**Hand-over after customer visit: small tracked inspection robot**

The customer is a security contractor. Its guards look under parked vehicles and into crawl spaces, and want to do so from a safe distance. They need a radio-controlled tracked robot with a forward camera and lights. Its own workshop does the repairs, with hand tools, and wants few kinds of spares. One fitter should change a worn track within an hour.

**Size and mass**
- At most 130 mm high. The antenna may stand higher if it can be laid down.
- At least 25 mm of ground clearance.
- It travels in a vehicle locker 430 x 350 mm.
- At most 5.5 kg, carried in one hand.

**Work**
- Carries 3.6 kg of kit on its back, up to 170 mm wide.
- 2.6 m/s on the level, and 45 degree slopes with the kit aboard.
- 1.2 hours of mixed driving on a charge.
- Picture and control at 60 m in the open. If the signal is lost, it must stop within a second.
- Guards will drive it into walls at full speed and off low steps. It should drive on afterwards.

**Surroundings**
- Rain, puddle splashes, mud and grit, but no immersion.
- 0 to 40 C.

**Charging**
- The customer's chargers run from a vehicle's 12 V supply, stay outside the robot and end in a 5.5 x 2.5 mm barrel plug, centre positive.

**Business**
- 100 robots a year, at a middle price. A cheap robot that keeps coming back to the workshop would not suit them.
- We build it in our own small sheet-metal and machining shop. That number won't pay for injection-mould tools, and one fitter puts each robot together.

The operator's hand unit is a separate job.

---

## What walls, slopes and cars ask for

The pieces add up to about 4.99 kg by estimate: hull 0.92, frames 0.87, tensioners and shoes 0.16, tracks 0.49, sprockets and gears 0.38, other wheels 0.46, motors 0.78, battery 0.47, electronics 0.47. I aimed at 4.4 kg and missed it, so the specification says 5.0. The load cases use the estimate.

- **Climb:** (4.99 + 3.6) x 9.81 x sin 45 x 0.0526 m / 2 = 1.57 N m a sprocket.
- **Speed:** one turn moves the belt 13 x 25.4 = 330 mm, so 2.6 m/s needs about 475 rpm.
- **Wall:** ½ x 4.99 x 2.6² = 17 J. I allow 1,700 N on each of two end wheels. That supposes about 10 mm of give in belt, idler and wall.
- **Step:** 300 N on one road wheel.

## Two identical frames with a tub between

| Choice | Taken | Alternative, and why it loses |
|---|---|---|
| Track | endless rubber belt, 33 cleats | pinned links: 66 links and their pins a robot, all wearing in grit |
| Motors | diagonally opposite | both at the rear: 2 x 96 mm in a 203 mm hull leaves 11 mm for leads, and the frames become left- and right-handed |
| Drive | spur stage beside the sprocket | sprocket on the motor shaft: 1,700 N on a shaft bought for 200 N |
| Tension | sprung idler | set screw: no give for a stone, and someone must keep adjusting it |

The right frame is the left one turned end for end, so one set of spares serves both. The tub is 206 x 300 mm, with its floor 32 mm above the ground. The tracks stand 198 mm apart, and the kit lies on the lid between them. The camera sits 32 mm left of the middle, where its lead passes the end of the right motor.

## Keeping the wall off the motor shaft

Each track has a 36 mm planetary gearmotor, 0.8 N m at 12 A. A 17-tooth pinion drives a 40-tooth gear: 0.8 x 40/17, less 4%, gives 1.8 N m against the 1.57 needed. At 11.1 V the sprocket would run free at 1,290 x 11.1/12 x 17/40 = 507 rpm, which leaves 6% for drag.

The gear turns on its own fixed axle and carries the sprocket, so belt pull and blows bypass the gearbox. Tooth force remains: 0.8 / 0.0085 / cos 20 = 100 N, and about 160 N at peak, 14.75 mm from the motor's face. I therefore specify a ball-raced output for 200 N at 15 mm.

End wheels run on two 608 bearings. A blow puts 850 N on each, against a static rating of 1.37 kN, a factor of 1.6. With the belt's pull added, the sprocket has 1.5. A 686, rated 0.44 kN, would fail here but suits the road wheels, where a step puts 150 N on each. The 8 mm axle sees 850 N x 12 mm / 50 mm³ = 204 MPa; cold-drawn 303 yields from about 400.

The gears run in grease in a round case that fills the sprocket's cup with a 0.7 mm gap, so larger stones stay out.

## A belt that tensions itself

The idler's axle slides 2.5 mm each way in both side plates. A spring of 12.2 N/mm, closed from 43 to 30 mm, pushes it with 159 N. That is 80 N a run, against a peak pull of 3 / 0.0526 = 57 N. A rise of 25 K swells wheels and plates enough to move the idler 0.6 mm, or 7 N.

In a blow the axle reaches its slots' ends, and the plates take it: 850 / (8 x 2) = 53 MPa at the outer one, where 5052-H32 yields from about 160. The yoke never carries more than the spring's 189 N.

Aramid cord carries the belt's pull. Wheels run in a channel between two rows of ribs. Acetal shoes support the lower run between end wheels and road wheels.

## Power, radio and stopping

An 11.1 V, 6 Ah pack holds 67 Wh, or 1.7 hours at the 40 W I expect on average. Control uses 900 MHz and video 2.4 GHz, through one antenna. The receiver has a failsafe. Each motor has its own bridge, limited to 19 A, and a relay that shorts the motor when power goes. The main switch drops both relays.

Motor leads are 1.5 mm² and battery leads 4 mm². All cables stay inside the hull, and none crosses a moving joint. The gearboxes sit on bare patches of the hull wall, which takes their heat.

## What 100 a year allows

| Pieces | Material | Process and its demands |
|---|---|---|
| Tub, lid, plates, covers, yoke, brackets | aluminium 5052-H32, 1.5 to 3 mm | laser, then brake for the bent ones; reliefs where the tub's and plates' bends end |
| Spacers, sleeves | aluminium 6061-T6 | turned |
| Jack post, strap rails; bezel | aluminium 6061-T6 | laser and drill; milled |
| Axles, idler slider | stainless 303 | turned from hexagon bar |
| Pinion | stainless 303 | turned, broached, hobbed |
| Gear | aluminium 7075-T6 | turned, hobbed, hard anodised |
| Sprocket, idler, road wheel, spring guide | acetal | turned; sprocket and idler also milled |
| Gear case, shoes | acetal | milled from two or more sides |
| Tracks | natural rubber on aramid cord | compression moulded in two stages |
| Spring | stainless 304 | coiled |
| Window | acrylic | laser |
| Gaskets, pads | foam | cut from sheet |
| Control board | FR4 | four layers |

Only the tracks need moulds. Gearmotors, bearings, seals, battery, camera, radios, antenna, lamps, switches, webbing and screws are bought.

## Building it, and changing a track

Panel parts go into the empty tub first, while a spanner can reach their nuts. Lamps and sockets are bedded in silicone sealant, and so are the bezel's screws later. Then come the inner plates, the motors and the gears with their cases. The belt is laid round sprocket and idler and slides on with them, the idler drawn back by its release nut. Road wheels, shoes and outer plate follow, then camera, board, battery and lid. Four of the lid's screws also hold the strap rails.

A track change leaves the hull shut. Off come the side cover, five axle nuts, six plate screws, the outer plate, the road wheels and shoes, and three sprocket screws.

## Against the brief

- **Height 130 mm:** met by the body, at 114. The antenna stands 228 high and is turned down by hand on its elbow. It then lies along the rear wall, just above the grip and 78 high.
- **Clearance 25 mm:** met, 32 under the hull. The road wheels' axle ends and nuts hang down to about 21 mm, and full nuts would stand out 2 to 3 mm past both edges of each track. Thin nuts on shorter axles keep them within the track's width, and button heads do the same for the outer plates' lower corner screws.
- **Locker 430 x 350 mm:** met, 374 x 305 over grip and axle ends.
- **Mass 5.5 kg:** to be weighed once it has brakes. The model comes to 4.99 by estimate, which leaves 0.51 kg for them, stronger end wheels, a stop for the kit and its two straps.
- **One-hand carrying:** to be tested. A grip 60 mm wide inside would take about three fingers, so the webbing is 100 wide inside and bows out 38. The antenna stands 25 mm beside it. Turned down, it would leave the fingers only about 16 mm, so it is turned up for carrying.
- **Kit, 3.6 kg and 170 mm wide:** met on the level, and on slopes once it is strapped down. It fits between the strap rails, which stand 174 mm apart, if the straps are at most 2 mm thick. But loose kit would slide off a steep slope, so the lid has a strap rail along each side, and two straps with buckles, not in the model yet, must come in the box. Their loose ends must be tucked in, since the tracks run 4 mm outside the rails. At 45 degrees the kit pulls with 3.6 x 9.81 x sin 45 = 25 N. Two straps drawn to 50 N press it down with 4 x 50 + 25 = 225 N, which holds 67 N if the friction coefficient is 0.3. Walls are another matter, below.
- **45 degrees:** to be tested. The motors give 1.8 N m against 1.57, which leaves 15% for the tracks' own drag, or 8% if the brakes and stronger wheels bring the robot to 5.5 kg and the need to 1.66, and grip needs a friction coefficient of 1. With the robot's centre of mass taken at axle height, the kit's must stay below about 220 mm from the ground or the robot tips.
- **2.6 m/s and 1.2 hours:** to be tested. The speed leaves 6% for drag at 11.1 V, and 1.2 hours at 40 W takes 48 Wh, or 72% of a full pack. Holding two brakes off, at a guessed 3 W each, would take another 7 Wh. That would empty a 5 Ah pack, but leaves 11 Wh in this one.
- **60 m, and stopping within a second:** to be tested.
- **Standing on slopes:** missed, since there is no brake. The controller holds the robot with motor current, about 9 A at 45 degrees with the kit. Switched off, it creeps downhill and can't be parked there. Each motor needs a spring-applied brake on its rear shaft, for at least 1.5 x 1.66 x 17/40 / 14 = 0.08 N m, which is half as much again as the load. Room for it has to be worked out: behind the right motor it would stand over the control board.
- **Walls and steps:** missed with the kit aboard. Held fast on a robot of 5.5 kg, it makes the blow ½ x 9.1 x 2.6² = 31 J, or 3,100 N an end wheel over the same 10 mm. That is 1,550 N on each 608, against 1.37 kN. Held by the straps' 67 N alone, it slides about 180 mm. Stronger end wheels and a stop for the kit have to be worked out. Without the kit, to be tested: the 1,700 N and the step's 300 N are assumptions, and there is no suspension. In reverse, too, the tracks take the blow first. They reach 34 mm past the rear wall and may give 10, so the antenna is a flexible whip within 23 mm of that wall. The webbing stands 6 mm behind the tracks, and folds.
- **Splashes and mud:** to be tested. Lid, window and corners are sealed. The fittings in the walls have no seals of their own, so boots cover the switches and a cap the charge socket. Silicone sealant closes the holes of lamps and sockets, and those of the bezel screws, which water also reaches from behind the bezel. There is no ingress rating.
- **0 to 40 C:** the tension copes; the electronics are to be tested.
- **Charging:** the plug fits the 5.5 x 2.5 mm socket. The socket's pin must be wired to plus, which the model doesn't show. The pack needs a 12.6 V lithium charger, so the customer's chargers are to be checked.
- **Track change within an hour:** to be tested. The endless belt costs time here.
- **Repairs with hand tools:** met for a track, whose nuts and screws take spanners and hexagon keys. Changing the pressed-in bearings with a vice is to be tried.
- **One fitter:** to be tried, above all when belt, sprocket and idler slide on together.
- **Few spares:** partly met. One frame design serves both sides, but it holds three kinds of axle and five of sleeve. Either some of these are merged, or the customer must be asked whether so many will do.
- **Middle price:** not costed. The two-stage belt and the special gearmotor are the main risks and have to be priced before release, and the motor's side load still needs the supplier's word.

The model that follows has no brakes, stronger end wheels, straps or stop for the kit yet, and I hold back its release until it has them all.

design.py (build123d, millimetres) builds the pieces and their assembly, and ends with product, the parts list, where each made piece names the folder of its shop programs. Its other words: bodies: what moves as one, the first standing still; joins: how the copies of a body hold; joints: a tree, each at 0 in the pose drawn; stops: copies that meet at the end of a range; couples: gears, screws, belts and cables; rolls: how it runs on the floor; springs: their two ends; cables: drawn only; order: each copy with the way it comes from, and how far; show: about six seconds of the product at work; along: threaded on before the wire is fixed; carries: the load of its use; yearly: how many are made in a year; spec: the ratings, loads, sizes and flows of such a product; drives: what moves each axis; tools: tool points with their payload. Part 1 of 3:

FILE: design.py
"""Tracked inspection robot. The camera looks along -y; +x is the robot's left."""
from math import acos, asin, cos, degrees, pi, radians, sin, tan

from build123d import *


# Track and running gear
PITCH, WHEEL_PITCHES, RUN_PITCHES = 25.4, 13, 10
AXLE_Y, AXLE_Z = RUN_PITCHES * PITCH / 2, 57
PITCH_R = WHEEL_PITCHES * PITCH / (2 * pi)
TRACK_X, TRACK_W, BELT_T, WHEEL_R = 124.5, 51, 3.8, 50.5
CLEAT_H, CLEAT_ROOT, CLEAT_TOP, CLEAT_Y = 2.7, (7.5, 49), (4, 44), 9.7
RIB_H, RIB_ROOT, RIB_TIP, RIB_TAPER, RIB_INSET = 6.5, 3, 2, 45, 0.2
CHANNEL = 12  # between the two rows of ribs
LUG_ROOT, LUG_W = 9, 6.5  # beside the channel each rib swells to a drive lug
CORD_W, CORD_T, CORD_TURNS = 45, 0.5, 75  # the ply on the pitch line that carries the pull, under 1.8 of rubber inside and 1.5 outside
CARCASS_R = PITCH_R - CORD_T / 2
PIT_D, PIT_DEEP, PITS = 1.8, 0.3, [(6, -15), (2.5, 0), (6, 15)]  # marks of the mould's vents, each side of mid-pitch
CREASE_W, CREASE_DEEP = 0.8, 0.2  # across the tread at mid-pitch
ROAD_D, ROAD_PITCH = 40, 50.8
ROAD_Z = AXLE_Z - WHEEL_R + ROAD_D / 2
ROAD, END = 686, 608  # the sealed (2RS) bearings of the road wheels, and of the end wheels, which meet a wall first
BEARING_BORE, BEARING_D, BEARING_W, RING_D = {ROAD: 6, END: 8}, {ROAD: 13, END: 22}, {ROAD: 5, END: 7}, {ROAD: 8.2, END: 12.5}
TREAD_W, HUB_D, HUB_W, EDGE = 11, {ROAD: 18, END: 28}, 24, 0.5
SEAT_D, SEAT_LEAD = {ROAD: 12.92, END: 21.9}, 0.3  # a press fit that acetal keeps at 60 C
SEAT_SPARE = 0.3  # the outer seat is deeper, so the axle's nut clamps the inner rings and never the balls
HUB_BORE, UNDERCUT_D, UNDERCUT_L = {ROAD: 8.5, END: 10.5}, {ROAD: 11, END: 19}, 0.5  # the bore centres the middle sleeve for the axle; the undercut clears the inner ring
SPOKES, SPOKE_W, NAVE_R, RIM_R, SPOKE_FILLET = 8, 5, 18, 39, 3.5  # of the idler
DRUM_W, DRUM_GAP, WEB_AT, WEB_T = 23, 0.7, 4, 4  # the sprocket is a closed cup over the round gear case; its web begins WEB_AT outside the track's middle
NOTCH_DEEP, NOTCH_R, NOTCH_FLARE = 7.2, 2.9, 20  # 9.3 at the mouth: a pulling lug lags 0.2, and the next one enters clear of the tooth
NOTCH_AT = WHEEL_R - NOTCH_DEEP + NOTCH_R

# Spur stage, module 1, in a sealed case with 5 g of lithium grease
MODULE, PINION_TEETH, GEAR_TEETH, BACKLASH, PRESSURE_ANGLE = 1, 17, 40, 0.1, 20
GEAR_RATIO = GEAR_TEETH / PINION_TEETH
MESH_PLAY = 0.1  # keeps backlash when the holes in the sheet stray
GEAR_CENTRES = MODULE * (PINION_TEETH + GEAR_TEETH) / 2 + MESH_PLAY
MOTOR_Y = AXLE_Y - GEAR_CENTRES
GEAR_W, SPIGOT_D, SPIGOT_PLAY, SEAL_LEAD = 7.5, 25, 0.04, 0.8
GEAR_SEAT_D = 21.98  # 22 M7, since the outer rings turn under the belt's pull; the 608s have C3 clearance for it
GEAR_SCREWS, GEAR_SCREW_R, GEAR_SCREW_HOLE, GEAR_TAP, GEAR_DRILL = 3, 15.5, 3.2, 7.5, 9
PINION_W, PINION_HUB_D, PINION_HUB_L, PINION_PLAY, SET_SCREW_L = 8.5, 14, 5.5, 0.02, 4
SEAL_BORE, SEAL_D, SEAL_W, SEAL_GRIP, SEAL_GUARD_D = 37, 47, 4, 0.1, 38  # sealing ring 37 x 47 x 4, behind a lip that keeps stones off it
CASE_ROOM, CASE_HEAD_ROOM, CASE_GASKET = (24.5, 10.4), (24.5, 18), (33.5, 26)  # radii about the gear and about the pinion
CASE_WALL, CASE_DEEP, CASE_HEAD_DEEP, CASE_FLANGE_T, CASE_BOSS_D, CASE_LIP, CASE_POCKET_R = 2, 16.3, 1.2, 3, 52, 1.5, 3.2
CASE_R, CASE_H = GEAR_CENTRES + CASE_ROOM[1] + CASE_WALL, CASE_DEEP + SEAL_W + CASE_LIP
CASE_FLANGE, DRUM_R = (CASE_R, CASE_GASKET[1]), CASE_R + DRUM_GAP
CASE_POST, CASE_HOLE, CASE_SCREW_R, CASE_SCREW_ANGLE = 6, 4.4, (30, 22.3), 55

# Gearmotor, in the version whose output shaft runs on ball bearings, since the pinion overhangs
MOTOR_D, GEARBOX_L, CAN_L, BOSS_D, BOSS_H = 36, 33, 57, 22, 2.5
SHAFT_D, SHAFT_L, SHAFT_FLAT, FLAT_L = 8, 20, 7, 15
MOTOR_PCD, MOTOR_TAP_DEEP, TAG_R, TAG_L = 28, 7, 12, 6
CAN_D, THERMISTOR, THERMISTOR_AT = 35.8, (6, 2, 10), 70  # from the motor's face

# Hull
HULL_X, HULL_Y, FLOOR_Z, RIM_Z, HULL_T = 103, 150, 32, 81.5, 1.5
FLANGE_W, SEAM, RELIEF = 18, 0.2, 1.5
END_BEND_X = HULL_X - FLANGE_W - RELIEF / 2  # the brake's punch passes between the side flanges
DECK_Z = FLOOR_Z + HULL_T
LID_X, LID_Y, LID_T, LID_R, LID_NOTCH = 98.5, 149.5, 1.5, 2, 2.5
LID_EDGE, LID_NOTCH_R = 0.3, 0.8  # both edges and the notches' corners are broken for the hand
GASKET_T, GASKET_GAP, GASKET_Y = 1.5, 1, 147
LID_HOLE, LID_STOP_D, LID_STOP_BORE = 5, 9, 5.3  # the lid screws clamp on washers set into the gasket, and float 0.5 for the flanges' bends
BEAD_W, BEAD_H = 3, 4.5  # epoxy that ties and seals the corners
LID_Z = RIM_Z + GASKET_GAP
LID_SCREW_X, LID_SCREW_Y, END_SCREW_X, SIDE_SCREW_Y = 91, 141, 33, 47
LID_SCREWS = [(s * x, t * y) for x, y in ((END_SCREW_X, LID_SCREW_Y), (LID_SCREW_X, LID_SCREW_Y), (LID_SCREW_X, SIDE_SCREW_Y)) for s in (-1, 1) for t in (-1, 1)]
RAIL_SIDE, RAIL_L = 8, 108  # a strap round the rail still leaves 170 for the kit
CLEAR = {2.5: 2.9, 3: 3.4, 4: 4.5, 5: 5.5, 6: 6.2}
CLINCH = {4: 5.4, 5: 6.4}  # holes of the clinch nuts
CLINCH_BODY, CLINCH_SHANK = (7.9, 2), 0.9
BLIND_NUT, BLIND_L, BLIND_THREAD = {4: (6.95, 5.2), 5: (7.75, 6)}, 11.2, 7.1  # shoulder and barrel of the closed-end nuts
STANDOFF_D = 4.2

# Track frames; places are (y, height over the axles), with the sprocket toward +y
PLATE_T, PLATE_R, PLATE_GAP, LIP_W, INNER_LIP_Y, LIP_RELIEF = 2, 42, 39, 9, (90, 114), 2
INNER_X = HULL_X + PLATE_T
OUTER_X = INNER_X + PLATE_GAP
WHEELS = [(AXLE_Y, 0), (-AXLE_Y, 0), *[(k * ROAD_PITCH, ROAD_Z - AXLE_Z) for k in (1, 0, -1)]]
CORNER_Y, CORNER_Z = 78, 31
CORNER_SPACERS = [(s * CORNER_Y, t * CORNER_Z) for s in (-1, 1) for t in (-1, 1)]
HULL_SPACERS = [(s * ROAD_PITCH / 2, -15) for s in (-1, 1)]
HULL_SCREWS = [(-112, s * 15) for s in (-1, 1)]
IDLER_TRAVEL = 2.5  # of the idler's axle, each way from where the track holds it
SPACER_D, SPACER_TAP, SPACER_DRILL, SPACER_MOUTH = 8, 11, 14, 4.6
COVER_T, COVER_Y, COVER_LOW, COVER_HIGH, EAR_Y, EAR_Z, EAR_R, COVER_R = 3, 72, -10.5, 37, 101, 13, 10.5, 1.5
HATCH, HATCH_TAB, WINDOW_R = (132, 34), (-27, 8), 3  # the tab holds the jack post
INNER_WINDOWS = [((19.5, 6), (93, 28)), ((-72, 3), (58, 34))]  # middle and size; the hull's wall closes them
HEXAGON_AF, HEXAGON_L, SHOULDER_D, JOURNAL_D = {ROAD: 10, END: 13}, 3, {ROAD: 8, END: 10}, {ROAD: 5.99, END: 7.99}
NECK_D, NECK_SUNK = JOURNAL_D[ROAD], 1  # an end wheel's axle steps down to its M6 end inside the last sleeve, so the nut clamps the rings
STUB_D, STUB_L, STUB_THREAD, STUB_HOLE, STUB_NUT_H = 5, 8, 6.6, 5.2, 2.7  # a thin M5 nut turns clear of the hull's floor
IDLER_HEAD_AF, IDLER_HEAD_SUNK = HEXAGON_AF[END], 1.6  # the head of the idler's axle runs in a slot of the inner plate
SLIDER_AF, SLIDER_BORE, SLIDER_PLAY, IDLER_FLOAT = 8, 6.1, 0.2, 0.3  # a slider runs in the outer plate's slot, and holds washer and yoke off that plate
SLIDER_L = PLATE_T + 2 * IDLER_FLOAT
COLLAR_D, COLLAR_L = 12, 2  # of the outer sleeves
SHOULDER_L = TRACK_X - HUB_W / 2 - INNER_X
SLEEVE_BORE = {ROAD: 6.1, END: 8.1}
WASHER_D, WASHER_BORE, WASHER_T, NUT_H, AXLE_PROUD = 14, 6.4, 1.2, 5.2, 0.3
AXLE_L = PLATE_GAP + PLATE_T + WASHER_T + NUT_H + AXLE_PROUD
ROAD_NUT_H, ROAD_STUB_L = 3.2, 5.5  # the road wheels' axles hang low, so both their ends stay within the track's width
ROAD_AXLE_L = PLATE_GAP + PLATE_T + ROAD_NUT_H + AXLE_PROUD
AXLE_THREAD, AXLE_CHAMFER = 7.8, 0.6

# Tensioner: a coil spring on a post between the plates pushes a yoke on the idler's axle
# At 12.2 N/mm it gives 159 N, which is 80 N a run against a pull of 57, and 128 to 189 N over the idler's travel.
# A knock drives the axle to the ends of its slots, so the plates take it, and the yoke never bears more than the spring.
YOKE_H, YOKE_L, YOKE_R, YOKE_FLARE, YOKE_PLAY = 26, 58, 7.5, 14, 0.2
YOKE_W, YOKE_Y = PLATE_GAP - 2 * IDLER_FLOAT, YOKE_L - AXLE_Y
IDLER_SLEEVE_L = (YOKE_W - HUB_W) / 2 - PLATE_T
SPROCKET_NECK, IDLER_NECK = PLATE_GAP - NECK_SUNK, SHOULDER_L + HUB_W + IDLER_SLEEVE_L - NECK_SUNK
SPRING_D, SPRING_WIRE, SPRING_COILS, SPRING_FREE, SPRING_L = 15, 2.2, 8, 43, 30
GUIDE_D, GUIDE_L, GUIDE_FLANGE_T, GUIDE_BORE, PEG_PLAY = 10, 23, 1.5, 5.2, 0.1
POST_T, POST_H, POST_HOLE, TENON_H, TENON_L, POST_PLAY = 6, 16, 8, 8, 1.8, 0.3
POST_Y = YOKE_Y + SPRING_L + GUIDE_FLANGE_T + POST_T
JACK_L, RELEASE_GAP = 50, 3  # the jack screw slides in the spring's guide; its release nut draws the idler back for a change of track

# Shoes that carry the lower run between the end wheels and the road wheels, and wear tape on the lower lips
SHOE_BORE, SHOE_BOSS_R, SHOE_BOSS_AT, SHOE_L, SHOE_FIN_W, SHOE_GAP = 8.1, 5.5, -0.6, 38.8, 10, 0.3
SHOE_NOSES, SHOE_RAMP, SHOE_NOSE_R, SHOE_LEAD = (-15, 27), 4, 0.5, 1.2
SHOE_FOOT, SHOE_SOLE = CORNER_Z - PLATE_R + PLATE_T + SHOE_GAP, CORNER_Z - WHEEL_R + SHOE_GAP
WEAR_TAPE = (225, 0.3, 5)

# Front wall
CAMERA_X, LAMP_OFFSET, LENS_HOLE = 32, 51, 18
BEZEL_W, BEZEL_H, BEZEL_T, BEZEL_CHAMFER, BEZEL_SCREWS = 76, 50, 10, 4, (50.8, 25.4)
EYE_D, EYE_MOUTH = 16, 21
WINDOW_D, WINDOW_T, WINDOW_SEAT_D, WINDOW_SEAT_DEEP = 24, 2, 24.6, 3.4  # bonded with clear silicone, so the sheet's thickness doesn't count
ORING_D, ORING_CORD, GROOVE_W, GROOVE_DEEP = 30, 2, 2.7, 1.5  # seals the bezel on the hull
GROOVE_D = ORING_D + 2 * ORING_CORD
PILLAR_L, PILLAR_AF, CAMERA_PLATE, CAMERA_PLATE_HOLE = 15, 7, (64, 40), 20
CAMERA_BOARD, CAMERA_HOLES, CAMERA_POST, LENS_L = 32, 28, 8, 25  # standard 32 mm board camera with an M12 lens
LAMP_D, LAMP_HEAD, LAMP_L, LAMP_LEAD, LAMP_POLES = 8, 10, 18, 3, 3.2

# Rear wall
HANDLE_W, HANDLE_T, HANDLE_HALF, HANDLE_BOW, HANDLE_FOOT = 20, 2, 50, 38, 18  # webbing, which folds against a wall
HANDLE_SCREW_X, HANDLE_WASHER = 60, (15, 5.3, 1.2)
HANDLE_SEAT = HANDLE_T + HANDLE_WASHER[2]
DOUBLER = (28, 42)  # bonded behind each foot of the handle
TOGGLE_X, TOGGLE_Z = 83, (66, 46)
TOGGLE_D, TOGGLE_BUSH, TOGGLE_PIVOT, TOGGLE_TILT = 6, 9, 6.9, 12.5
TOGGLE_CASE, TOGGLE_FRAME, TOGGLE_POLES, TOGGLE_TAG = (13.2, 7.9, 9.7), 1, 4.7, 4.2
BOOT_D, BOOT_L, BOOT_WALL, BOOT_NUT = 11, 19.5, 1, 2
SMA_X, SMA_Z, SMA_D, SMA_L, SMA_TAIL, SMA_GRIP = -80, 73, 6.35, 12, 10, 7  # SMA bulkhead jack, 1/4-36
MAST_OUT, MAST_FOOT, MAST_H = 14, 6, 155  # turned down, it lies above the handle and ends short of the switches
COUPLING_D, COUPLING_L, KNUCKLE_D = 10, 8, 8.4
MAST = [(4.8, -MAST_FOOT), (5, 18), (4.8, 45), (4.4, 75), (4, 100), (3.5, 130), (3.2, MAST_H - 3.2)]
CHARGE_X, CHARGE_Z, CHARGE_D, CHARGE_L, CHARGE_PIN, CHARGE_TAG, CHARGE_POLES = -85, 45, 12, 14, 2.45, 4.5, 4  # 5.5 x 2.5 barrel socket

# Inside the hull
BATTERY, BATTERY_Y = (150, 50, 25), 12
CLAMP_POST, CLAMP_SCREWS, CLAMP_ARM, CLAMP_SPINE, CLAMP_DROP, CLAMP_PLAY, CLAMP_R = 30, (90, 57), 14, 26, 12, 1.5, 4
PAD, PAD_T, TAB_PAD, MAT_T, MAT_SQUEEZED, GUARD_D, GUARD_L = (130, 24), 3, (8, 26), 2, 1.5, 7, 28
BOARD, BOARD_WING, BOARD_AT = (80, 94), (78, 53), (44, -71)  # the wing lies between the right motor and the battery
BOARD_T, BOARD_R, BOARD_INSET, BOARD_HOLE, BOARD_POST = 1.6, 2, 4, 3.2, 6
WING_AT = (-(BOARD[0] + BOARD_WING[0]) / 2, (BOARD[1] - BOARD_WING[1]) / 2)
FUSE_AT, FUSE_PEG = (-2.5, 39.75), 2.4
BOARD_TOP = FLOOR_Z + BOARD_POST + BOARD_T
SENDER, SENDER_FOOT, SENDER_STUDS, SENDER_AT = (46, 30, 12), 1.5, 56, (-44, 100)
RECEIVER, RECEIVER_AT, TAPE_T = (38, 24, 12), (-40, 64), 1
DIPLEXER, DIPLEXER_AT = (30, 14, 8), (-8, 124)
CLIP, CLIP_WALL, CLIP_X, CLIP_Y = (18, 10, 11), 1.2, 89, (0, 54)
# Sockets on the board: x, y, turn
SOCKETS = {"battery": (20, 40, 180), "right motor": (-46, 3.5, 90), "left motor": (25, -29.5, 90), "charge": (-27, 28.5, 90),
           "main switch": (35, 29, 90), "lamp switch": (35, 19, 90), "right lamp": (-25, -42, 0), "left lamp": (25, -42, 0), "camera": (-48, 43, 180), "sender": (-63, 43, 180),
           "receiver": (-102, 43, 180), "left thermistor": (35.7, -18.5, 90), "right thermistor": (35.7, -30.5, 90)}
# Length, width, height, height of the plug above it, distance of the outer poles
XT90, XT60, XT30 = (21, 10, 20.5, 6.5, 11), (15.6, 8.2, 15.5, 7, 7.2), (10.2, 5.2, 10, 6, 5)
XH2, XH3, XH4 = (7.4, 5.8, 7, 2.8, 2.5), (9.9, 5.8, 7, 2.8, 5), (12.4, 5.8, 7, 2.8, 7.5)
PH2, PH4 = (5.9, 4.5, 6, 2, 2), (9.9, 4.5, 6, 2, 6)
# Sockets are alike only where their plugs may be swapped without harm
SOCKET_KINDS = {XT90: ["battery"], XT60: ["right motor", "left motor"], XT30: ["charge"], XH2: ["main switch", "lamp switch"], XH3: ["left thermistor", "right thermistor"],
                XH4: ["camera", "sender"], PH2: ["right lamp", "left lamp"], PH4: ["receiver"]}
SOCKET_NAMES = {XT90: "Battery", XT60: "Motor", XT30: "Charge lead", XH2: "Two-way", XH3: "Three-way", XH4: "Four-way", PH2: "Lamp", PH4: "Receiver"}
SOCKET_WALL, SOCKET_FLOOR, PLUG_GRIP, LEAD_HOLES = 0.7, 2, 0.04, {XT90: 6, XT60: 4.5, XT30: 1.8}

UP, DOWN = (Align.CENTER, Align.CENTER, Align.MIN), (Align.CENTER, Align.CENTER, Align.MAX)


def grid(x, y):
    return [(s * x / 2, t * y / 2) for s in (-1, 1) for t in (-1, 1)]


def polar(r, angle):
    return r * cos(radians(angle)), r * sin(radians(angle))


MOTOR_SCREWS = [polar(MOTOR_PCD / 2, 45 + 90 * k) for k in range(4)]
GEAR_SCREWS_AT = [polar(GEAR_SCREW_R, k * 360 / GEAR_SCREWS) for k in range(GEAR_SCREWS)]
CASE_SCREWS = [(x + shift, s * y) for shift, (x, y) in ((0, polar(CASE_SCREW_R[0], CASE_SCREW_ANGLE)), (-GEAR_CENTRES, polar(CASE_SCREW_R[1], 180 - CASE_SCREW_ANGLE))) for s in (-1, 1)]
WING_HOLES = [(WING_AT[0] + x, WING_AT[1] + y) for x, y in grid(*(side - 2 * BOARD_INSET for side in BOARD_WING))[:2]]
BOARD_HOLES = [*grid(*(side - 2 * BOARD_INSET for side in BOARD)), *WING_HOLES, (BOARD_INSET - BOARD[0] / 2, WING_HOLES[0][1] + BOARD_INSET)]
BOARD_POSTS = [(BOARD_AT[0] + x, BOARD_AT[1] + y) for x, y in BOARD_HOLES]
CLAMP_POSTS = [(x, BATTERY_Y + y) for x, y in grid(*CLAMP_SCREWS)]
SENDER_POSTS = [(SENDER_AT[0] + s * SENDER_STUDS / 2, SENDER_AT[1]) for s in (-1, 1)]


# ---------------------------------------------------------------- hull

def floor_holes():
    with BuildSketch() as holes:
        with Locations(*BOARD_POSTS, *CLAMP_POSTS):
            Circle(STANDOFF_D / 2)
        with Locations(*SENDER_POSTS):
            Circle(3 / 2)
    return holes.sketch


def side_holes():
    """Seen from outside: y toward the sprocket, and the height over the axles."""
    with BuildSketch() as holes:
        with Locations(WHEELS[0]):
            Circle(CLINCH[STUB_D] / 2)
        with Locations(*HULL_SCREWS):
            Circle(CLINCH[4] / 2)
        with Locations(*HULL_SPACERS):
            Circle(4 / 2)
        with Locations((MOTOR_Y, 0)):
            Circle(BOSS_D / 2 + 0.1)
            with Locations(*MOTOR_SCREWS):
                Circle(CLEAR[3] / 2)
    return holes.sketch


def front_holes():
    with BuildSketch() as holes:
        with Locations((CAMERA_X, 0)):
            Circle(LENS_HOLE / 2)
            with GridLocations(*BEZEL_SCREWS, 2, 2):
                Circle(CLEAR[4] / 2)
            with GridLocations(2 * LAMP_OFFSET, 0, 2, 1):
                Circle(LAMP_D / 2 + 0.1)
    return holes.sketch


def rear_holes():
    with BuildSketch() as holes:
        with GridLocations(2 * HANDLE_SCREW_X, 0, 2, 1):
            Circle(CLEAR[5] / 2)
        with Locations(*[(-TOGGLE_X, z - AXLE_Z) for z in TOGGLE_Z]):
            Circle(TOGGLE_D / 2 + 0.1)
        with Locations((-SMA_X, SMA_Z - AXLE_Z)):
            Circle(6.5 / 2)
        with Locations((-CHARGE_X, CHARGE_Z - AXLE_Z)):
            Circle(CHARGE_D / 2 + 0.1)
    return holes.sketch


def tub_section(half):
    """Floor, two walls and their inward flanges, bent at a radius of one thickness."""
    high = RIM_Z - FLOOR_Z
    with BuildSketch() as section:
        with Locations((0, FLOOR_Z + high / 2)):
            RectangleRounded(2 * half, high, 2 * HULL_T)
            RectangleRounded(2 * (half - HULL_T), high - 2 * HULL_T, HULL_T, mode=Mode.SUBTRACT)
        with Locations((0, RIM_Z)):
            Rectangle(2 * (half - FLANGE_W), high, mode=Mode.SUBTRACT)
    return section.sketch


WALLS = {"left": Plane((HULL_X, 0, AXLE_Z), (0, 1, 0), (1, 0, 0)), "right": Plane((-HULL_X, 0, AXLE_Z), (0, -1, 0), (-1, 0, 0)),
         "front": Plane((0, -HULL_Y, AXLE_Z), (1, 0, 0), (0, -1, 0)), "rear": Plane((0, HULL_Y, AXLE_Z), (-1, 0, 0), (0, 1, 0))}


def make_hull_tub():
    bend, ear_x = 2 * HULL_T, END_BEND_X + RELIEF
    with BuildPart() as tub:
        extrude(Plane.XZ * tub_section(HULL_X), amount=HULL_Y - HULL_T - SEAM, both=True)
        with Locations(*[(0, s * HULL_Y, FLOOR_Z) for s in (-1, 1)]):
            Box(2 * HULL_X, 2 * bend, bend, align=UP, mode=Mode.SUBTRACT)
        extrude(Plane.YZ * tub_section(HULL_Y), amount=END_BEND_X, both=True)
        with Locations(*[(x, y, DECK_Z) for x, y in grid(HULL_X + ear_x, 2 * HULL_Y - HULL_T)]):
            Box(HULL_X - ear_x, HULL_T, RIM_Z - DECK_Z, align=UP)  # the end walls lap the corners
        with Locations(*[(0, s * (HULL_Y - HULL_T / 2), FLOOR_Z + bend + RELIEF / 2) for s in (-1, 1)]):
            Box(2 * ear_x, HULL_T, RIM_Z - FLOOR_Z - 2 * bend - RELIEF, align=UP)
        extrude(Plane.XY.offset(FLOOR_Z) * floor_holes(), amount=HULL_T, mode=Mode.SUBTRACT)
        for wall, holes in (("left", side_holes()), ("right", side_holes()), ("front", front_holes()), ("rear", rear_holes())):
            extrude(WALLS[wall] * holes, amount=-HULL_T, mode=Mode.SUBTRACT)
        with Locations(*[(x, y, RIM_Z) for x, y in LID_SCREWS]):
            Hole(CLINCH[4] / 2, HULL_T)
    return tub.part


def corner_sealant(hand):
    """The bead that ties an end wall to a side wall, and closes their seam, the bend reliefs and the gap between their flanges."""
    tub, high, start = make_hull_tub(), RIM_Z - FLOOR_Z, END_BEND_X - RELIEF
    with BuildPart() as bead:
        with BuildSketch(Plane.XZ.offset(HULL_T - HULL_Y)):
            with Locations((0, FLOOR_Z + high / 2)):
                RectangleRounded(2 * HULL_X, high, 2 * HULL_T)
                RectangleRounded(2 * (HULL_X - BEAD_H), high - 2 * BEAD_H, HULL_T, mode=Mode.SUBTRACT)
                Rectangle(2 * END_BEND_X, high, mode=Mode.SUBTRACT)
        extrude(amount=BEAD_W)
        with Locations((start, HULL_Y - FLANGE_W, RIM_Z - 2 * HULL_T)):
            Box(BEAD_H - 1, FLANGE_W - 2 * HULL_T, 2 * HULL_T, align=Align.MIN)
        split(bisect_by=Plane.YZ)
        add(tub, mode=Mode.SUBTRACT)
        if hand < 0:
            mirror(about=Plane.YZ, mode=Mode.REPLACE)
    return bead.part


def lid_outline():
    with BuildSketch() as outline:
        RectangleRounded(2 * LID_X, 2 * LID_Y, LID_R)
        with GridLocations(2 * (HULL_X - FLANGE_W), 2 * LID_Y, 2, 2):
            SlotOverall(2 * LID_NOTCH, 2 * RELIEF, rotation=90, mode=Mode.SUBTRACT)  # pry notches
        fillet([v for v in outline.vertices() if abs(v.Y) > LID_Y - 0.1 and abs(v.X) < LID_X - LID_R - 0.1], LID_NOTCH_R)
        with Locations(*LID_SCREWS):
            Circle(LID_HOLE / 2, mode=Mode.SUBTRACT)
    return outline.sketch


def make_lid():
    with BuildPart() as lid:
        extrude(lid_outline(), amount=LID_T)
        chamfer([edge for face in lid.faces().filter_by(Plane.XY) for edge in face.outer_wire().edges()], LID_EDGE)
    return lid.part


def make_strap_rail():
    """A bar on two feet; the kit's straps pass under it."""
    with BuildPart() as rail:
        with Locations((0, 0, RAIL_SIDE / 2)):
            Box(RAIL_SIDE, RAIL_L, RAIL_SIDE / 2, align=UP)
        chamfer(rail.edges().filter_by(Axis.Y), EDGE)
        with Locations(*[(0, s * SIDE_SCREW_Y, 0) for s in (-1, 1)]):
            Box(RAIL_SIDE, RAIL_L - 2 * SIDE_SCREW_Y, RAIL_SIDE / 2 + EDGE, align=UP)
        with Locations(*[(0, s * SIDE_SCREW_Y, RAIL_SIDE) for s in (-1, 1)]):
            Hole(CLEAR[4] / 2)
    return rail.part


def make_lid_gasket():
    with BuildPart() as gasket:
        with BuildSketch():
            RectangleRounded(2 * LID_X, 2 * GASKET_Y, LID_R)
            RectangleRounded(2 * (HULL_X - FLANGE_W), 2 * (HULL_Y - FLANGE_W), LID_R, mode=Mode.SUBTRACT)
            with Locations(*LID_SCREWS):
                Circle(LID_STOP_D / 2, mode=Mode.SUBTRACT)
        extrude(amount=GASKET_T)
    return gasket.part


def make_bezel():
    with BuildPart() as bezel:
        Box(BEZEL_W, BEZEL_H, BEZEL_T, align=UP)
        chamfer(bezel.edges().group_by(Axis.Z)[-1], BEZEL_CHAMFER)
        with Locations((0, 0, BEZEL_T)):
            CounterSinkHole(EYE_D / 2, EYE_MOUTH / 2, counter_sink_angle=90)
            with GridLocations(*BEZEL_SCREWS, 2, 2):
                Hole(CLEAR[4] / 2)
        Cylinder(WINDOW_SEAT_D / 2, WINDOW_SEAT_DEEP, align=UP, mode=Mode.SUBTRACT)
        chamfer(rims(bezel, WINDOW_SEAT_D).sort_by(Axis.Z)[0], SEAT_LEAD)
        with BuildSketch():
            Circle(GROOVE_D / 2)
            Circle(GROOVE_D / 2 - GROOVE_W, mode=Mode.SUBTRACT)
        extrude(amount=GROOVE_DEEP, mode=Mode.SUBTRACT)
    return bezel.part


def make_window():
    with BuildPart() as window:
        Cylinder(WINDOW_D / 2, WINDOW_T, align=UP)
    return window.part


def make_camera_plate():
    with BuildPart() as plate:
        with BuildSketch():
            RectangleRounded(*CAMERA_PLATE, CLAMP_R)
            Circle(CAMERA_PLATE_HOLE / 2, mode=Mode.SUBTRACT)
            with GridLocations(*BEZEL_SCREWS, 2, 2):
                Circle(CLEAR[4] / 2, mode=Mode.SUBTRACT)
            with GridLocations(CAMERA_HOLES, CAMERA_HOLES, 2, 2):
                Circle(STANDOFF_D / 2, mode=Mode.SUBTRACT)
        extrude(amount=HULL_T)
    return plate.part


def make_handle():
    """A strip of webbing, bowed out as a hand holds it, with its feet flat on the wall."""
    r = (HANDLE_HALF ** 2 + HANDLE_BOW ** 2) / (2 * HANDLE_BOW)
    with BuildPart() as handle:
        with BuildSketch():
            with Locations((0, HANDLE_BOW - r)):
                Circle(r + HANDLE_T)
                Circle(r, mode=Mode.SUBTRACT)
            Rectangle(4 * r, 2 * r, align=(Align.CENTER, Align.MIN), mode=Mode.INTERSECT)
            with Locations(*[(s * HANDLE_SCREW_X, 0) for s in (-1, 1)]):
                Rectangle(HANDLE_FOOT, HANDLE_T, align=(Align.CENTER, Align.MIN))
        extrude(amount=HANDLE_W / 2, both=True)
        with Locations(Plane((0, HANDLE_T, 0), (1, 0, 0), (0, 1, 0))):
            with GridLocations(2 * HANDLE_SCREW_X, 0, 2, 1):
                Hole(CLEAR[5] / 2)
    return handle.part


def make_handle_doubler():
    with BuildPart() as plate:
        with BuildSketch():
            RectangleRounded(*DOUBLER, CLAMP_R)
            Circle(CLINCH[5] / 2, mode=Mode.SUBTRACT)
        extrude(amount=HULL_T)
    return plate.part


def clamp_outline(length):
    with BuildSketch() as outline:
        Rectangle(length, CLAMP_SPINE)
        with GridLocations(CLAMP_SCREWS[0], 0, 2, 1):
            SlotCenterToCenter(CLAMP_SCREWS[1], CLAMP_ARM, rotation=90)
        fillet([v for v in outline.vertices() if abs(v.Y) < CLAMP_SPINE / 2 + 0.1 and abs(v.X) < length / 2 - 0.1], CLAMP_R)
        with GridLocations(*CLAMP_SCREWS, 2, 2):
            Circle(CLEAR[3] / 2, mode=Mode.SUBTRACT)
    return outline.sketch


def make_battery_clamp():
    inside = BATTERY[0] + 2 * CLAMP_PLAY
    with BuildPart() as clamp:
        extrude(clamp_outline(inside - 2 * HULL_T), amount=HULL_T)
        with BuildSketch(Plane.XZ):
            with Locations((0, HULL_T - CLAMP_DROP)):
                RectangleRounded(inside + 2 * HULL_T, 2 * CLAMP_DROP, 2 * HULL_T)
                RectangleRounded(inside, 2 * (CLAMP_DROP - HULL_T), HULL_T, mode=Mode.SUBTRACT)
                Rectangle(2 * inside, 2 * CLAMP_DROP, align=(Align.CENTER, Align.MAX), mode=Mode.SUBTRACT)
        extrude(amount=CLAMP_SPINE / 2, both=True)  # the tabs stop the pack endwise
    return clamp.part


def foam_pad(size, thick):
    with BuildPart() as pad:
        with BuildSketch():
            RectangleRounded(*size, LID_R)
        extrude(amount=thick)
    return pad.part


def make_battery_pad():
    return foam_pad(PAD, PAD_T)


def make_tab_pad():
    return foam_pad(TAB_PAD, MAT_T)


def make_battery_mat():
    return foam_pad(BATTERY[:2], MAT_T)


def board_outline():
    with BuildSketch() as outline:
        Rectangle(*BOARD)
        with Locations(WING_AT):
            Rectangle(*BOARD_WING)
        fillet(outline.vertices(), BOARD_R)
    return outline.sketch


def make_control_board():
    outline = board_outline()
    with BuildPart() as board:
        with BuildSketch():
            add(outline)
            with Locations(*BOARD_HOLES):
                Circle(BOARD_HOLE / 2, mode=Mode.SUBTRACT)
            for kind, d in LEAD_HOLES.items():
                with Locations(*[Pos(x, y) * Rot(0, 0, turn) * Pos(s * kind[4] / 2, 0) for x, y, turn in map(SOCKETS.get, SOCKET_KINDS[kind]) for s in (-1, 1)]):
                    Circle(d / 2, mode=Mode.SUBTRACT)
            with Locations(FUSE_AT):
                Circle(FUSE_PEG / 2, mode=Mode.SUBTRACT)
        extrude(amount=BOARD_T)
    return board.part


# ---------------------------------------------------------------- track frames

OUTER_LIPS, INNER_LIPS = {1: AXLE_Y, -1: AXLE_Y}, {1: INNER_LIP_Y[0], -1: INNER_LIP_Y[1]}  # half lengths of the upper and the lower lip


def plate_web(lip_ends):
    """The flat of a side plate, with the holes that both plates share; it ends where the lips' bends begin."""
    with BuildSketch() as web:
        SlotCenterToCenter(2 * AXLE_Y, 2 * PLATE_R)
        for way, lip_y in lip_ends.items():
            with Locations((0, way * PLATE_R)):
                Rectangle(2 * lip_y, 4 * PLATE_T, mode=Mode.SUBTRACT)
                with GridLocations(2 * lip_y + LIP_RELIEF, 0, 2, 1):
                    SlotOverall(2 * (2 * PLATE_T + LIP_RELIEF), LIP_RELIEF, rotation=90, mode=Mode.SUBTRACT)
        with Locations(*CORNER_SPACERS, *HULL_SPACERS):
            Circle(CLEAR[4] / 2, mode=Mode.SUBTRACT)
        with Locations((POST_Y - POST_T / 2, 0)):
            Rectangle(POST_T + POST_PLAY, TENON_H + POST_PLAY, mode=Mode.SUBTRACT)
    return web.sketch


def idler_slot(af):
    """The way of a hexagon that slides on its flats; each end meets two more of them."""
    side, tip = (af + SLIDER_PLAY) / 2, IDLER_TRAVEL + af / 2 / cos(radians(30))
    corner = tip - side * tan(radians(30))
    end = [(corner, -side), (tip, 0), (corner, side)]
    with BuildSketch() as slot:
        Polygon(*end, *[(-y, -z) for y, z in end], align=None)
    return slot.sketch


def outer_web():
    slot = idler_slot(SLIDER_AF)
    with BuildSketch() as hatch:  # for the release nut's spanner, and for clearing out mud
        with Locations((0, EAR_Z)):
            Rectangle(*HATCH)
        with Locations(HATCH_TAB):
            Rectangle(*HATCH, align=Align.MAX, mode=Mode.SUBTRACT)
        fillet(hatch.vertices(), WINDOW_R)
    with BuildSketch() as web:
        add(plate_web(OUTER_LIPS))
        add(hatch.sketch, mode=Mode.SUBTRACT)
        with Locations(WHEELS[0], *WHEELS[2:]):
            Circle(CLEAR[6] / 2, mode=Mode.SUBTRACT)
        with Locations(WHEELS[1]):
            add(slot, mode=Mode.SUBTRACT)
        with Locations((-EAR_Y, EAR_Z), (EAR_Y, EAR_Z)):
            Circle(CLINCH[4] / 2, mode=Mode.SUBTRACT)
    return web.sketch


def inner_web():
    slot = idler_slot(IDLER_HEAD_AF)
    with BuildSketch() as web:
        add(plate_web(INNER_LIPS))
        for middle, size in INNER_WINDOWS:
            with Locations(middle):
                RectangleRounded(*size, WINDOW_R, mode=Mode.SUBTRACT)
        with Locations(WHEELS[0], *WHEELS[2:]):
            Circle(STUB_HOLE / 2, mode=Mode.SUBTRACT)
        with Locations(WHEELS[1]):
            add(slot, mode=Mode.SUBTRACT)
        with Locations(*HULL_SCREWS):
            Circle(CLEAR[4] / 2, mode=Mode.SUBTRACT)
        with Locations(*[(AXLE_Y + y, z) for y, z in CASE_SCREWS]):
            Circle(STANDOFF_D / 2, mode=Mode.SUBTRACT)
        with Locations((MOTOR_Y, 0)):
            Circle(BOSS_D / 2 + 0.3, mode=Mode.SUBTRACT)
            for turn in (45, -45):
                SlotCenterToCenter(MOTOR_PCD, CLEAR[3], rotation=turn, mode=Mode.SUBTRACT)
    return web.sketch


def lip(way, side):
    """Section of the upper or lower lip that a side plate turns into the track; it stiffens the plate and backs the ribs."""
    with BuildSketch() as section:
        with Locations((0, PLATE_T / 2 + way * (LIP_W - PLATE_T / 2))):
            RectangleRounded(2 * PLATE_R, 2 * LIP_W, 2 * PLATE_T)
            RectangleRounded(2 * (PLATE_R - PLATE_T), 2 * (LIP_W - PLATE_T), PLATE_T, mode=Mode.SUBTRACT)
            Rectangle(4 * PLATE_R, 2 * LIP_W, align=(Align.CENTER, Align.MIN if way > 0 else Align.MAX), mode=Mode.SUBTRACT)
            with Locations((side * (PLATE_R - PLATE_T), 0)):
                Rectangle(2 * PLATE_T, 4 * LIP_W, mode=Mode.INTERSECT)
    return Plane.YZ * section.sketch


def make_outer_plate():
    with BuildPart() as plate:
        extrude(outer_web(), amount=PLATE_T)
        for side, lip_y in OUTER_LIPS.items():
            extrude(lip(-1, side), amount=lip_y, both=True)
    return plate.part


def make_inner_plate():
    with BuildPart() as plate:
        extrude(inner_web(), amount=PLATE_T)
        for side, lip_y in INNER_LIPS.items():
            extrude(lip(1, side), amount=lip_y, both=True)
    return plate.part


def make_side_cover():
    with BuildPart() as cover:
        with BuildSketch() as outline:
            with Locations((0, (COVER_LOW + COVER_HIGH) / 2)):
                Rectangle(2 * COVER_Y, COVER_HIGH - COVER_LOW)
            with Locations((0, EAR_Z)):
                SlotCenterToCenter(2 * EAR_Y, 2 * EAR_R)
            fillet([v for v in outline.vertices() if abs(abs(v.X) - COVER_Y) < 0.1], COVER_R)
            with Locations((-EAR_Y, EAR_Z), (EAR_Y, EAR_Z)):
                Circle(CLEAR[4] / 2, mode=Mode.SUBTRACT)
        extrude(amount=COVER_T)
    return cover.part


def rims(builder, d):
    return builder.edges().filter_by(GeomType.CIRCLE).filter_by(lambda e: abs(e.radius - d / 2) < 1e-4)


def tapped_ends():
    with BuildPart() as holes:
        with Locations(Plane.XY.offset(PLATE_GAP), Plane.YX):
            Cone(0, SPACER_MOUTH / 2, SPACER_MOUTH / 2, align=DOWN)
            Cylinder(4 / 2, SPACER_TAP, align=DOWN)
            Cylinder(3.3 / 2, SPACER_DRILL, align=DOWN)
    return holes.part


def make_plate_spacer():
    with BuildPart() as spacer:
        Cylinder(SPACER_D / 2, PLATE_GAP, align=UP)
        chamfer(rims(spacer, SPACER_D), SEAT_LEAD)
        add(tapped_ends(), mode=Mode.SUBTRACT)
    return spacer.part


def make_hull_spacer():
    """A socket runs it onto a stud of the hull, and so it clamps the inner plate."""
    with BuildPart() as spacer:
        extrude(hexagon(SPACER_D), amount=PLATE_GAP)
        add(tapped_ends(), mode=Mode.SUBTRACT)
    return spacer.part


def axle_shank(size, neck, *steps):
    """Shoulder, journal, neck if it has one, and M6 thread, after these steps of diameter, start and end; z = 0 is the inner plate's outer face."""
    thread_at, end = AXLE_L - AXLE_THREAD, AXLE_L if neck else ROAD_AXLE_L
    journal = [(JOURNAL_D[size], SHOULDER_L, neck), (NECK_D, neck, thread_at)] if neck else [(JOURNAL_D[size], SHOULDER_L, thread_at)]
    steps = [*steps, (SHOULDER_D[size], 0, SHOULDER_L), *journal, (6, thread_at, end)]
    with BuildPart() as shank:
        with BuildSketch(Plane.XZ):
            Polygon((0, steps[0][1]), *[(d / 2, z) for d, *ends in steps for z in ends], (0, end), align=None)
        revolve(axis=Axis.Z)
        chamfer(rims(shank, 6).sort_by(Axis.Z)[-1], AXLE_CHAMFER)
        if neck:
            chamfer(rims(shank, JOURNAL_D[size]).sort_by(Axis.Z)[-1], AXLE_CHAMFER)
    return shank.part


def fixed_axle(size, neck=None):
    with BuildPart() as axle:
        add(axle_shank(size, neck, (STUB_D, -STUB_L if neck else -ROAD_STUB_L, 0)))
        chamfer(rims(axle, STUB_D).sort_by(Axis.Z)[0], AXLE_CHAMFER)
        extrude(hexagon(HEXAGON_AF[size]), amount=HEXAGON_L)
    return axle.part


def make_axle():
    return fixed_axle(ROAD)


def make_sprocket_axle():
    return fixed_axle(END, SPROCKET_NECK)


def make_idler_axle():
    with BuildPart() as axle:
        add(axle_shank(END, IDLER_NECK))
        extrude(Plane.XY.offset(-IDLER_HEAD_SUNK) * hexagon(IDLER_HEAD_AF), amount=IDLER_HEAD_SUNK + IDLER_FLOAT)
    return axle.part


def make_idler_slider():
    with BuildPart() as slider:
        extrude(hexagon(SLIDER_AF), amount=SLIDER_L)
        Hole(SLIDER_BORE / 2)
    return slider.part


def yoke_arm(length, hole):
    """The flat of an arm, from its eye toward the web."""
    half = [(0, YOKE_R), (length - YOKE_FLARE, YOKE_R), (length, YOKE_H / 2)]
    with BuildSketch() as arm:
        Circle(YOKE_R)
        Polygon(*[(x, -y) for x, y in half], *half[::-1], align=None)
        Circle(hole / 2, mode=Mode.SUBTRACT)
    return arm.sketch


YOKE_EYES = {-1: SHOULDER_D[END] + YOKE_PLAY, 1: CLEAR[6]}  # the inner arm rides on the axle's shoulder; the axle's nut clamps the outer one


def make_tension_yoke():
    bend = 2 * PLATE_T
    with BuildPart() as yoke:
        with BuildSketch(Plane.XZ):
            with Locations((0, YOKE_L / 2)):
                RectangleRounded(YOKE_W, YOKE_L, bend)
                RectangleRounded(YOKE_W - 2 * PLATE_T, YOKE_L - 2 * PLATE_T, PLATE_T, mode=Mode.SUBTRACT)
            Rectangle(2 * YOKE_W, 2 * bend, mode=Mode.INTERSECT)
        extrude(amount=YOKE_H / 2, both=True)
        for way, hole in YOKE_EYES.items():
            extrude(Plane((way * (YOKE_W - PLATE_T) / 2, 0, YOKE_L), (0, 0, -1), (1, 0, 0)) * yoke_arm(YOKE_L - bend, hole), amount=PLATE_T / 2, both=True)
        Hole(CLEAR[5] / 2)
    return yoke.part

def post_outline():
    with BuildSketch() as outline:
        Rectangle(PLATE_GAP - POST_PLAY, POST_H)
        Rectangle(PLATE_GAP + 2 * TENON_L, TENON_H)
        chamfer([v for v in outline.vertices() if abs(v.X) > PLATE_GAP / 2], EDGE)
    return outline.sketch


def make_jack_post():
    with BuildPart() as post:
        extrude(post_outline(), amount=POST_T)
        Hole(POST_HOLE / 2)
    return post.part


def make_spring_guide():
    """Seat and mandrel of the spring, and the jack screw's bush in the post; z = 0 is the post's face."""
    with BuildPart() as guide:
        Cylinder(SPRING_D / 2, GUIDE_FLANGE_T, align=UP)
        Cylinder(GUIDE_D / 2, GUIDE_FLANGE_T + GUIDE_L, align=UP)
        chamfer(rims(guide, GUIDE_D).sort_by(Axis.Z)[-1], EDGE)
        Cylinder((POST_HOLE - PEG_PLAY) / 2, POST_T, align=DOWN)
        chamfer(rims(guide, POST_HOLE - PEG_PLAY).sort_by(Axis.Z)[0], SEAT_LEAD)
        Hole(GUIDE_BORE / 2)
    return guide.part


def make_tension_spring():
    return ring(SPRING_D, SPRING_D - 2 * SPRING_WIRE, SPRING_L)


def shoe_outline(sole):
    """Fills the room between a road wheel and an idler that has recoiled, about a lower corner spacer and down to this height."""
    flanks, boss = [], Vector(SHOE_BOSS_AT, 0)
    for (y, z), nose in zip((WHEELS[2], (AXLE_Y - IDLER_TRAVEL, 0)), SHOE_NOSES):
        centre = Vector(y - CORNER_Y, z + CORNER_Z)
        r = (centre - boss).length - SHOE_BOSS_R
        flanks.append((boss + (centre - boss).normalized() * SHOE_BOSS_R, (nose, centre.Y - r * sin(acos((nose - centre.X) / r))), r))
    (back, heel, back_r), (front, toe, front_r) = flanks
    with BuildSketch() as outline:
        with BuildLine():
            RadiusArc(heel, back, -back_r)
            ThreePointArc(back, (SHOE_BOSS_AT, SHOE_BOSS_R), front)
            RadiusArc(front, toe, -front_r)
            Polyline(toe, (toe[0] - SHOE_RAMP, SHOE_SOLE), (heel[0] + SHOE_RAMP, SHOE_SOLE), heel)
        make_face()
        if sole > SHOE_SOLE:
            split(bisect_by=Plane.ZX.offset(sole))
        ends = outline.vertices().sort_by(Axis.X)
        fillet([ends[0], ends[-1]], SHOE_NOSE_R)
    return outline.sketch


def make_slide_shoe():
    """Its fin runs in the track's channel; its foot lies over both lower lips, which keep it from turning."""
    with BuildPart() as shoe:
        extrude(shoe_outline(SHOE_FOOT), amount=SHOE_L / 2, both=True)
        extrude(shoe_outline(SHOE_SOLE), amount=SHOE_FIN_W / 2, both=True)
        Hole(SHOE_BORE / 2)
        with Locations(*[Pos(0, SHOE_FOOT, s * SHOE_L / 2) * Rot(45, 0, 0) for s in (-1, 1)]):
            Box(2 * SHOE_L, *[2 * SHOE_LEAD * sin(pi / 4)] * 2, mode=Mode.SUBTRACT)  # clears the lips' bends
    return shoe.part


def ring(d, bore, length, edge=0.0):
    with BuildPart() as part:
        Cylinder(d / 2, length, align=UP)
        Hole(bore / 2)
        if edge:
            chamfer(rims(part, d), edge)
    return part.part


def make_middle_sleeve():
    return ring(SHOULDER_D[ROAD], SLEEVE_BORE[ROAD], HUB_W - 2 * BEARING_W[ROAD])


def make_end_middle_sleeve():
    return ring(SHOULDER_D[END], SLEEVE_BORE[END], HUB_W - 2 * BEARING_W[END])


def collared_sleeve(size):
    r, bore, collar = SHOULDER_D[size] / 2, SLEEVE_BORE[size] / 2, COLLAR_D / 2
    with BuildPart() as sleeve:
        with BuildSketch(Plane.XZ):
            Polygon((bore, 0), (r, 0), (r, SHOULDER_L - COLLAR_L - (collar - r)), (collar, SHOULDER_L - COLLAR_L), (collar, SHOULDER_L), (bore, SHOULDER_L), align=None)
        revolve(axis=Axis.Z)
    return sleeve.part


def make_outer_sleeve():
    return collared_sleeve(ROAD)


def make_sprocket_sleeve():
    return collared_sleeve(END)


def make_idler_sleeve():
    return ring(SHOULDER_D[END], SLEEVE_BORE[END], IDLER_SLEEVE_L)


def bearing_seats(size, d):
    """Two seats for 686 or 608 bearings with lead-ins and undercuts, and the bore between them.

    The inner bearing is pressed to its shoulder; the outer one, by both its rings, until it meets the middle sleeve.
    """
    r, end, bore, undercut = d / 2, HUB_W / 2, HUB_BORE[size] / 2, UNDERCUT_D[size] / 2
    inner, outer = ([(bore, floor - UNDERCUT_L), (undercut, floor - UNDERCUT_L), (undercut, floor), (r, floor), (r, end - SEAT_LEAD), (r + SEAT_LEAD, end), (0, end)]
                    for floor in (end - BEARING_W[size] - spare for spare in (0, SEAT_SPARE)))
    with BuildSketch(Plane.XZ) as seats:
        Polygon(*[(x, -z) for x, z in inner[::-1]], *outer, align=None)
    return seats.sketch


def wheel(d, size):
    with BuildPart() as part:
        Cylinder(d / 2, TREAD_W)
        chamfer(rims(part, d), EDGE)
        Cylinder(HUB_D[size] / 2, HUB_W)
        revolve(bearing_seats(size, SEAT_D[size]), Axis.Z, mode=Mode.SUBTRACT)
    return part.part


def make_road_wheel():
    return wheel(ROAD_D, ROAD)


def spoke_window():
    """The gap between two spokes, lying along +x."""
    half = 180 / SPOKES
    apex = SPOKE_W / 2 / sin(radians(half))
    with BuildSketch() as window:
        with Locations((apex, 0)):
            Polygon((0, 0), polar(2 * RIM_R, -half), polar(2 * RIM_R, half), align=None)
        Circle(RIM_R, mode=Mode.INTERSECT)
        Circle(NAVE_R, mode=Mode.SUBTRACT)
        fillet([v for v in window.vertices() if abs(v.Y) > 1], SPOKE_FILLET)
    return window.sketch


def make_idler():
    window = spoke_window()
    with BuildPart() as idler:
        add(wheel(2 * WHEEL_R, END))
        with BuildSketch():
            with PolarLocations(0, SPOKES):
                add(window)
        extrude(amount=TREAD_W, both=True, mode=Mode.SUBTRACT)
    return idler.part


def notch_flank():
    """From outside the rim along the flare, to where the notch's round floor begins."""
    x, y = polar(NOTCH_R, 90 + NOTCH_FLARE)
    return [(WHEEL_R + 2, y + (WHEEL_R + 2 - NOTCH_AT - x) * tan(radians(NOTCH_FLARE))), (NOTCH_AT + x, y)]


def notch():
    """The gap that takes one lug, lying along +x; it is shut toward the cup, and sheds its mud sideways."""
    flank = notch_flank()
    with BuildSketch() as gap:
        Polygon(*flank, *[(x, -y) for x, y in flank[::-1]], align=None)
        with Locations((NOTCH_AT, 0)):
            Circle(NOTCH_R)
    return gap.sketch


def make_sprocket():
    gap = notch()
    with BuildPart() as sprocket:
        Cylinder(WHEEL_R, DRUM_W)
        chamfer(rims(sprocket, 2 * WHEEL_R), EDGE)
        with Locations(Plane.XY.offset(WEB_AT + WEB_T), Plane.YX.offset(-WEB_AT)):
            Cylinder(DRUM_R, DRUM_W, align=UP, mode=Mode.SUBTRACT)
        Hole(SPIGOT_D / 2)
        chamfer(rims(sprocket, SPIGOT_D).sort_by(Axis.Z)[0], EDGE)
        with Locations(*GEAR_SCREWS_AT):
            Hole(GEAR_SCREW_HOLE / 2)
        for way in (1, -1):
            with BuildSketch(Plane.XY.offset(way * TREAD_W / 2)):
                with PolarLocations(0, WHEEL_PITCHES):
                    add(gap)
            extrude(amount=way * DRUM_W, mode=Mode.SUBTRACT)
    return sprocket.part


def spur(teeth):
    """Involute outline, a tooth on +x."""
    r, alpha = MODULE * teeth / 2, radians(PRESSURE_ANGLE)
    base, root, tip = r * cos(alpha), r - 1.25 * MODULE, r + MODULE
    involute = lambda a: tan(a) - a
    half = lambda at: degrees((pi * MODULE - 2 * BACKLASH) / (4 * r) + involute(alpha) - involute(acos(min(base / at, 1))))
    radii = [max(base, root) + (tip - max(base, root)) * k / 4 for k in range(5)]
    with BuildSketch() as outline:
        with BuildLine():
            for k in range(teeth):
                mid, step = k * 360 / teeth, 360 / teeth
                for side in (-1, 1):
                    Spline(*[polar(at, mid + side * half(at)) for at in radii])
                    if root < base:
                        Line(polar(root, mid + side * half(base)), polar(base, mid + side * half(base)))
                ThreePointArc(polar(tip, mid - half(tip)), polar(tip, mid), polar(tip, mid + half(tip)))
                ThreePointArc(polar(root, mid + half(root)), polar(root, mid + step / 2), polar(root, mid + step - half(root)))
        make_face()
    return outline.sketch


def make_gear():
    """Its hub holds both bearings, runs in the case's seal, and carries the sprocket on a spigot."""
    with BuildPart() as gear:
        with Locations((0, 0, -HUB_W / 2)):
            Cylinder(SEAL_BORE / 2, HUB_W / 2 + WEB_AT, align=UP)
        chamfer(rims(gear, SEAL_BORE).sort_by(Axis.Z)[-1], SEAL_LEAD)
        Cylinder((SPIGOT_D - SPIGOT_PLAY) / 2, HUB_W)
        chamfer(rims(gear, SPIGOT_D - SPIGOT_PLAY).sort_by(Axis.Z)[-1], SEAT_LEAD)
        extrude(Plane.XY.offset(-HUB_W / 2) * spur(GEAR_TEETH), amount=GEAR_W)
        revolve(bearing_seats(END, GEAR_SEAT_D), Axis.Z, mode=Mode.SUBTRACT)
        with Locations(*[(x, y, WEB_AT) for x, y in GEAR_SCREWS_AT]):
            Cylinder(3 / 2, GEAR_TAP, align=DOWN, mode=Mode.SUBTRACT)
            Cylinder(2.5 / 2, GEAR_DRILL, align=DOWN, mode=Mode.SUBTRACT)
    return gear.part


PINION_BORE, PINION_FLAT = SHAFT_D + PINION_PLAY, SHAFT_FLAT - SHAFT_D / 2 + PINION_PLAY


def make_pinion():
    """The D-shaped bore carries the torque and stops on the end of the shaft's flat; the set screw keeps it there."""
    with BuildPart() as pinion:
        Cylinder(PINION_HUB_D / 2, PINION_HUB_L, align=UP)
        extrude(Plane.XY.offset(PINION_HUB_L) * spur(PINION_TEETH), amount=PINION_W)
        with BuildSketch():
            Circle(PINION_BORE / 2)
            split(bisect_by=Plane.YZ.offset(PINION_FLAT), keep=Keep.BOTTOM)
        extrude(amount=PINION_HUB_L + PINION_W, mode=Mode.SUBTRACT)
        with Locations(Plane((PINION_HUB_D / 2, 0, PINION_HUB_L / 2), (0, 1, 0), (1, 0, 0))):
            Hole(3 / 2, PINION_HUB_D / 2)
    return pinion.part


def pear(radii, more=0.0):
    """A circle about the gear and a smaller one about the pinion, joined by their tangents."""
    big, small = (r + more for r in radii)
    angle = 90 + degrees(asin((big - small) / GEAR_CENTRES))
    (x0, y0), (x1, y1) = polar(big, angle), polar(small, angle)
    with BuildSketch() as outline:
        with BuildLine():
            ThreePointArc((x0, -y0), (big, 0), (x0, y0))
            ThreePointArc((x1 - GEAR_CENTRES, y1), (-small - GEAR_CENTRES, 0), (x1 - GEAR_CENTRES, -y1))
            for s in (1, -1):
                Line((x0, s * y0), (x1 - GEAR_CENTRES, s * y1))
        make_face()
    return outline.sketch


def case_pocket():
    """The horseshoe between the wall round the gears and the drum's wall."""
    with BuildSketch() as pocket:
        Circle(CASE_R - CASE_WALL)
        add(pear(CASE_ROOM, CASE_WALL), mode=Mode.SUBTRACT)
        offset(amount=-CASE_POCKET_R)
        offset(amount=CASE_POCKET_R)
    return pocket.sketch


def make_gear_case():
    """A round drum that fills the sprocket's cup: the gap is even all round, so nothing wedges in it, and too narrow for a stone."""
    with BuildPart() as case:
        Cylinder(CASE_R, CASE_DEEP + CASE_WALL, align=UP)
        extrude(pear(CASE_FLANGE), amount=CASE_FLANGE_T)
        extrude(Plane.XY.offset(CASE_FLANGE_T) * case_pocket(), amount=CASE_H, mode=Mode.SUBTRACT)
        with Locations(*CASE_SCREWS):
            Hole(CASE_HOLE / 2)
        Cylinder(CASE_BOSS_D / 2, CASE_H, align=UP)
        extrude(pear(CASE_ROOM), amount=CASE_DEEP, mode=Mode.SUBTRACT)
        extrude(pear(CASE_HEAD_ROOM), amount=CASE_HEAD_DEEP, mode=Mode.SUBTRACT)  # clears the motor's screws
        Cylinder((SEAL_D - SEAL_GRIP) / 2, CASE_DEEP + SEAL_W, align=UP, mode=Mode.SUBTRACT)
        chamfer(rims(case, SEAL_D - SEAL_GRIP).sort_by(Axis.Z)[0], SEAT_LEAD)
        Hole(SEAL_GUARD_D / 2)
    return case.part


def make_case_gasket():
    with BuildPart() as gasket:
        with BuildSketch():
            add(pear(CASE_GASKET))
            with Locations(*CASE_SCREWS):
                Circle(STANDOFF_D / 2, mode=Mode.SUBTRACT)
            add(pear(CASE_HEAD_ROOM), mode=Mode.SUBTRACT)
        extrude(amount=GASKET_T)
    return gasket.part


def on_belt(s):
    """The inner face of the belt, s along its pitch line from the middle of the top run: x along the belt, y across it, z outward."""
    run, bend = 2 * AXLE_Y, pi * PITCH_R
    half, s = divmod(s + AXLE_Y, run + bend)
    turn = degrees(max(s - run, 0) / PITCH_R)
    return Rot(0, 0, -180 * half) * Pos(min(s, run) - AXLE_Y, 0) * Rot(0, 0, -turn) * Pos(0, WHEEL_R) * Rot(-90, 0, 0)


STATIONS = [CLEAT_Y + k * PITCH for k in range(WHEEL_PITCHES + 2 * RUN_PITCHES)]


def band(inside, outside, width):
    """A layer of the belt, between these radii."""
    with BuildPart() as layer:
        with BuildSketch():
            SlotCenterToCenter(2 * AXLE_Y, 2 * outside)
            SlotCenterToCenter(2 * AXLE_Y, 2 * inside, mode=Mode.SUBTRACT)
        extrude(amount=width / 2, both=True)
    return layer.part


def make_track_carcass():
    """The inner layer with its ribs and lugs. It is moulded first, and its smooth back carries the ply over its whole width and length."""
    row = (TRACK_W - CHANNEL) / 2 - RIB_INSET
    with BuildPart() as rib:
        for root, long in ((RIB_ROOT, row), (LUG_ROOT, LUG_W)):
            with BuildSketch(Plane.XZ.offset(-CHANNEL / 2)):
                Polygon((-root / 2, 0), (-RIB_TIP / 2, -RIB_H), (RIB_TIP / 2, -RIB_H), (root / 2, 0), align=None)
            extrude(amount=-long)
        split(bisect_by=Plane((0, CHANNEL / 2 + row, 0), z_dir=(0, *polar(1, 180 - RIB_TAPER))))
        extrude(rib.faces().sort_by(Axis.Z)[-1], amount=(CARCASS_R - WHEEL_R) / 2)
    with BuildPart() as carcass:
        add(band(WHEEL_R, CARCASS_R, TRACK_W))
        with Locations(*[on_belt(s) * Rot(0, 0, turn) for s in STATIONS for turn in (0, 180)]):
            add(rib.part)
    return carcass.part


def make_track_cord():
    return band(CARCASS_R, CARCASS_R + CORD_T, CORD_W)
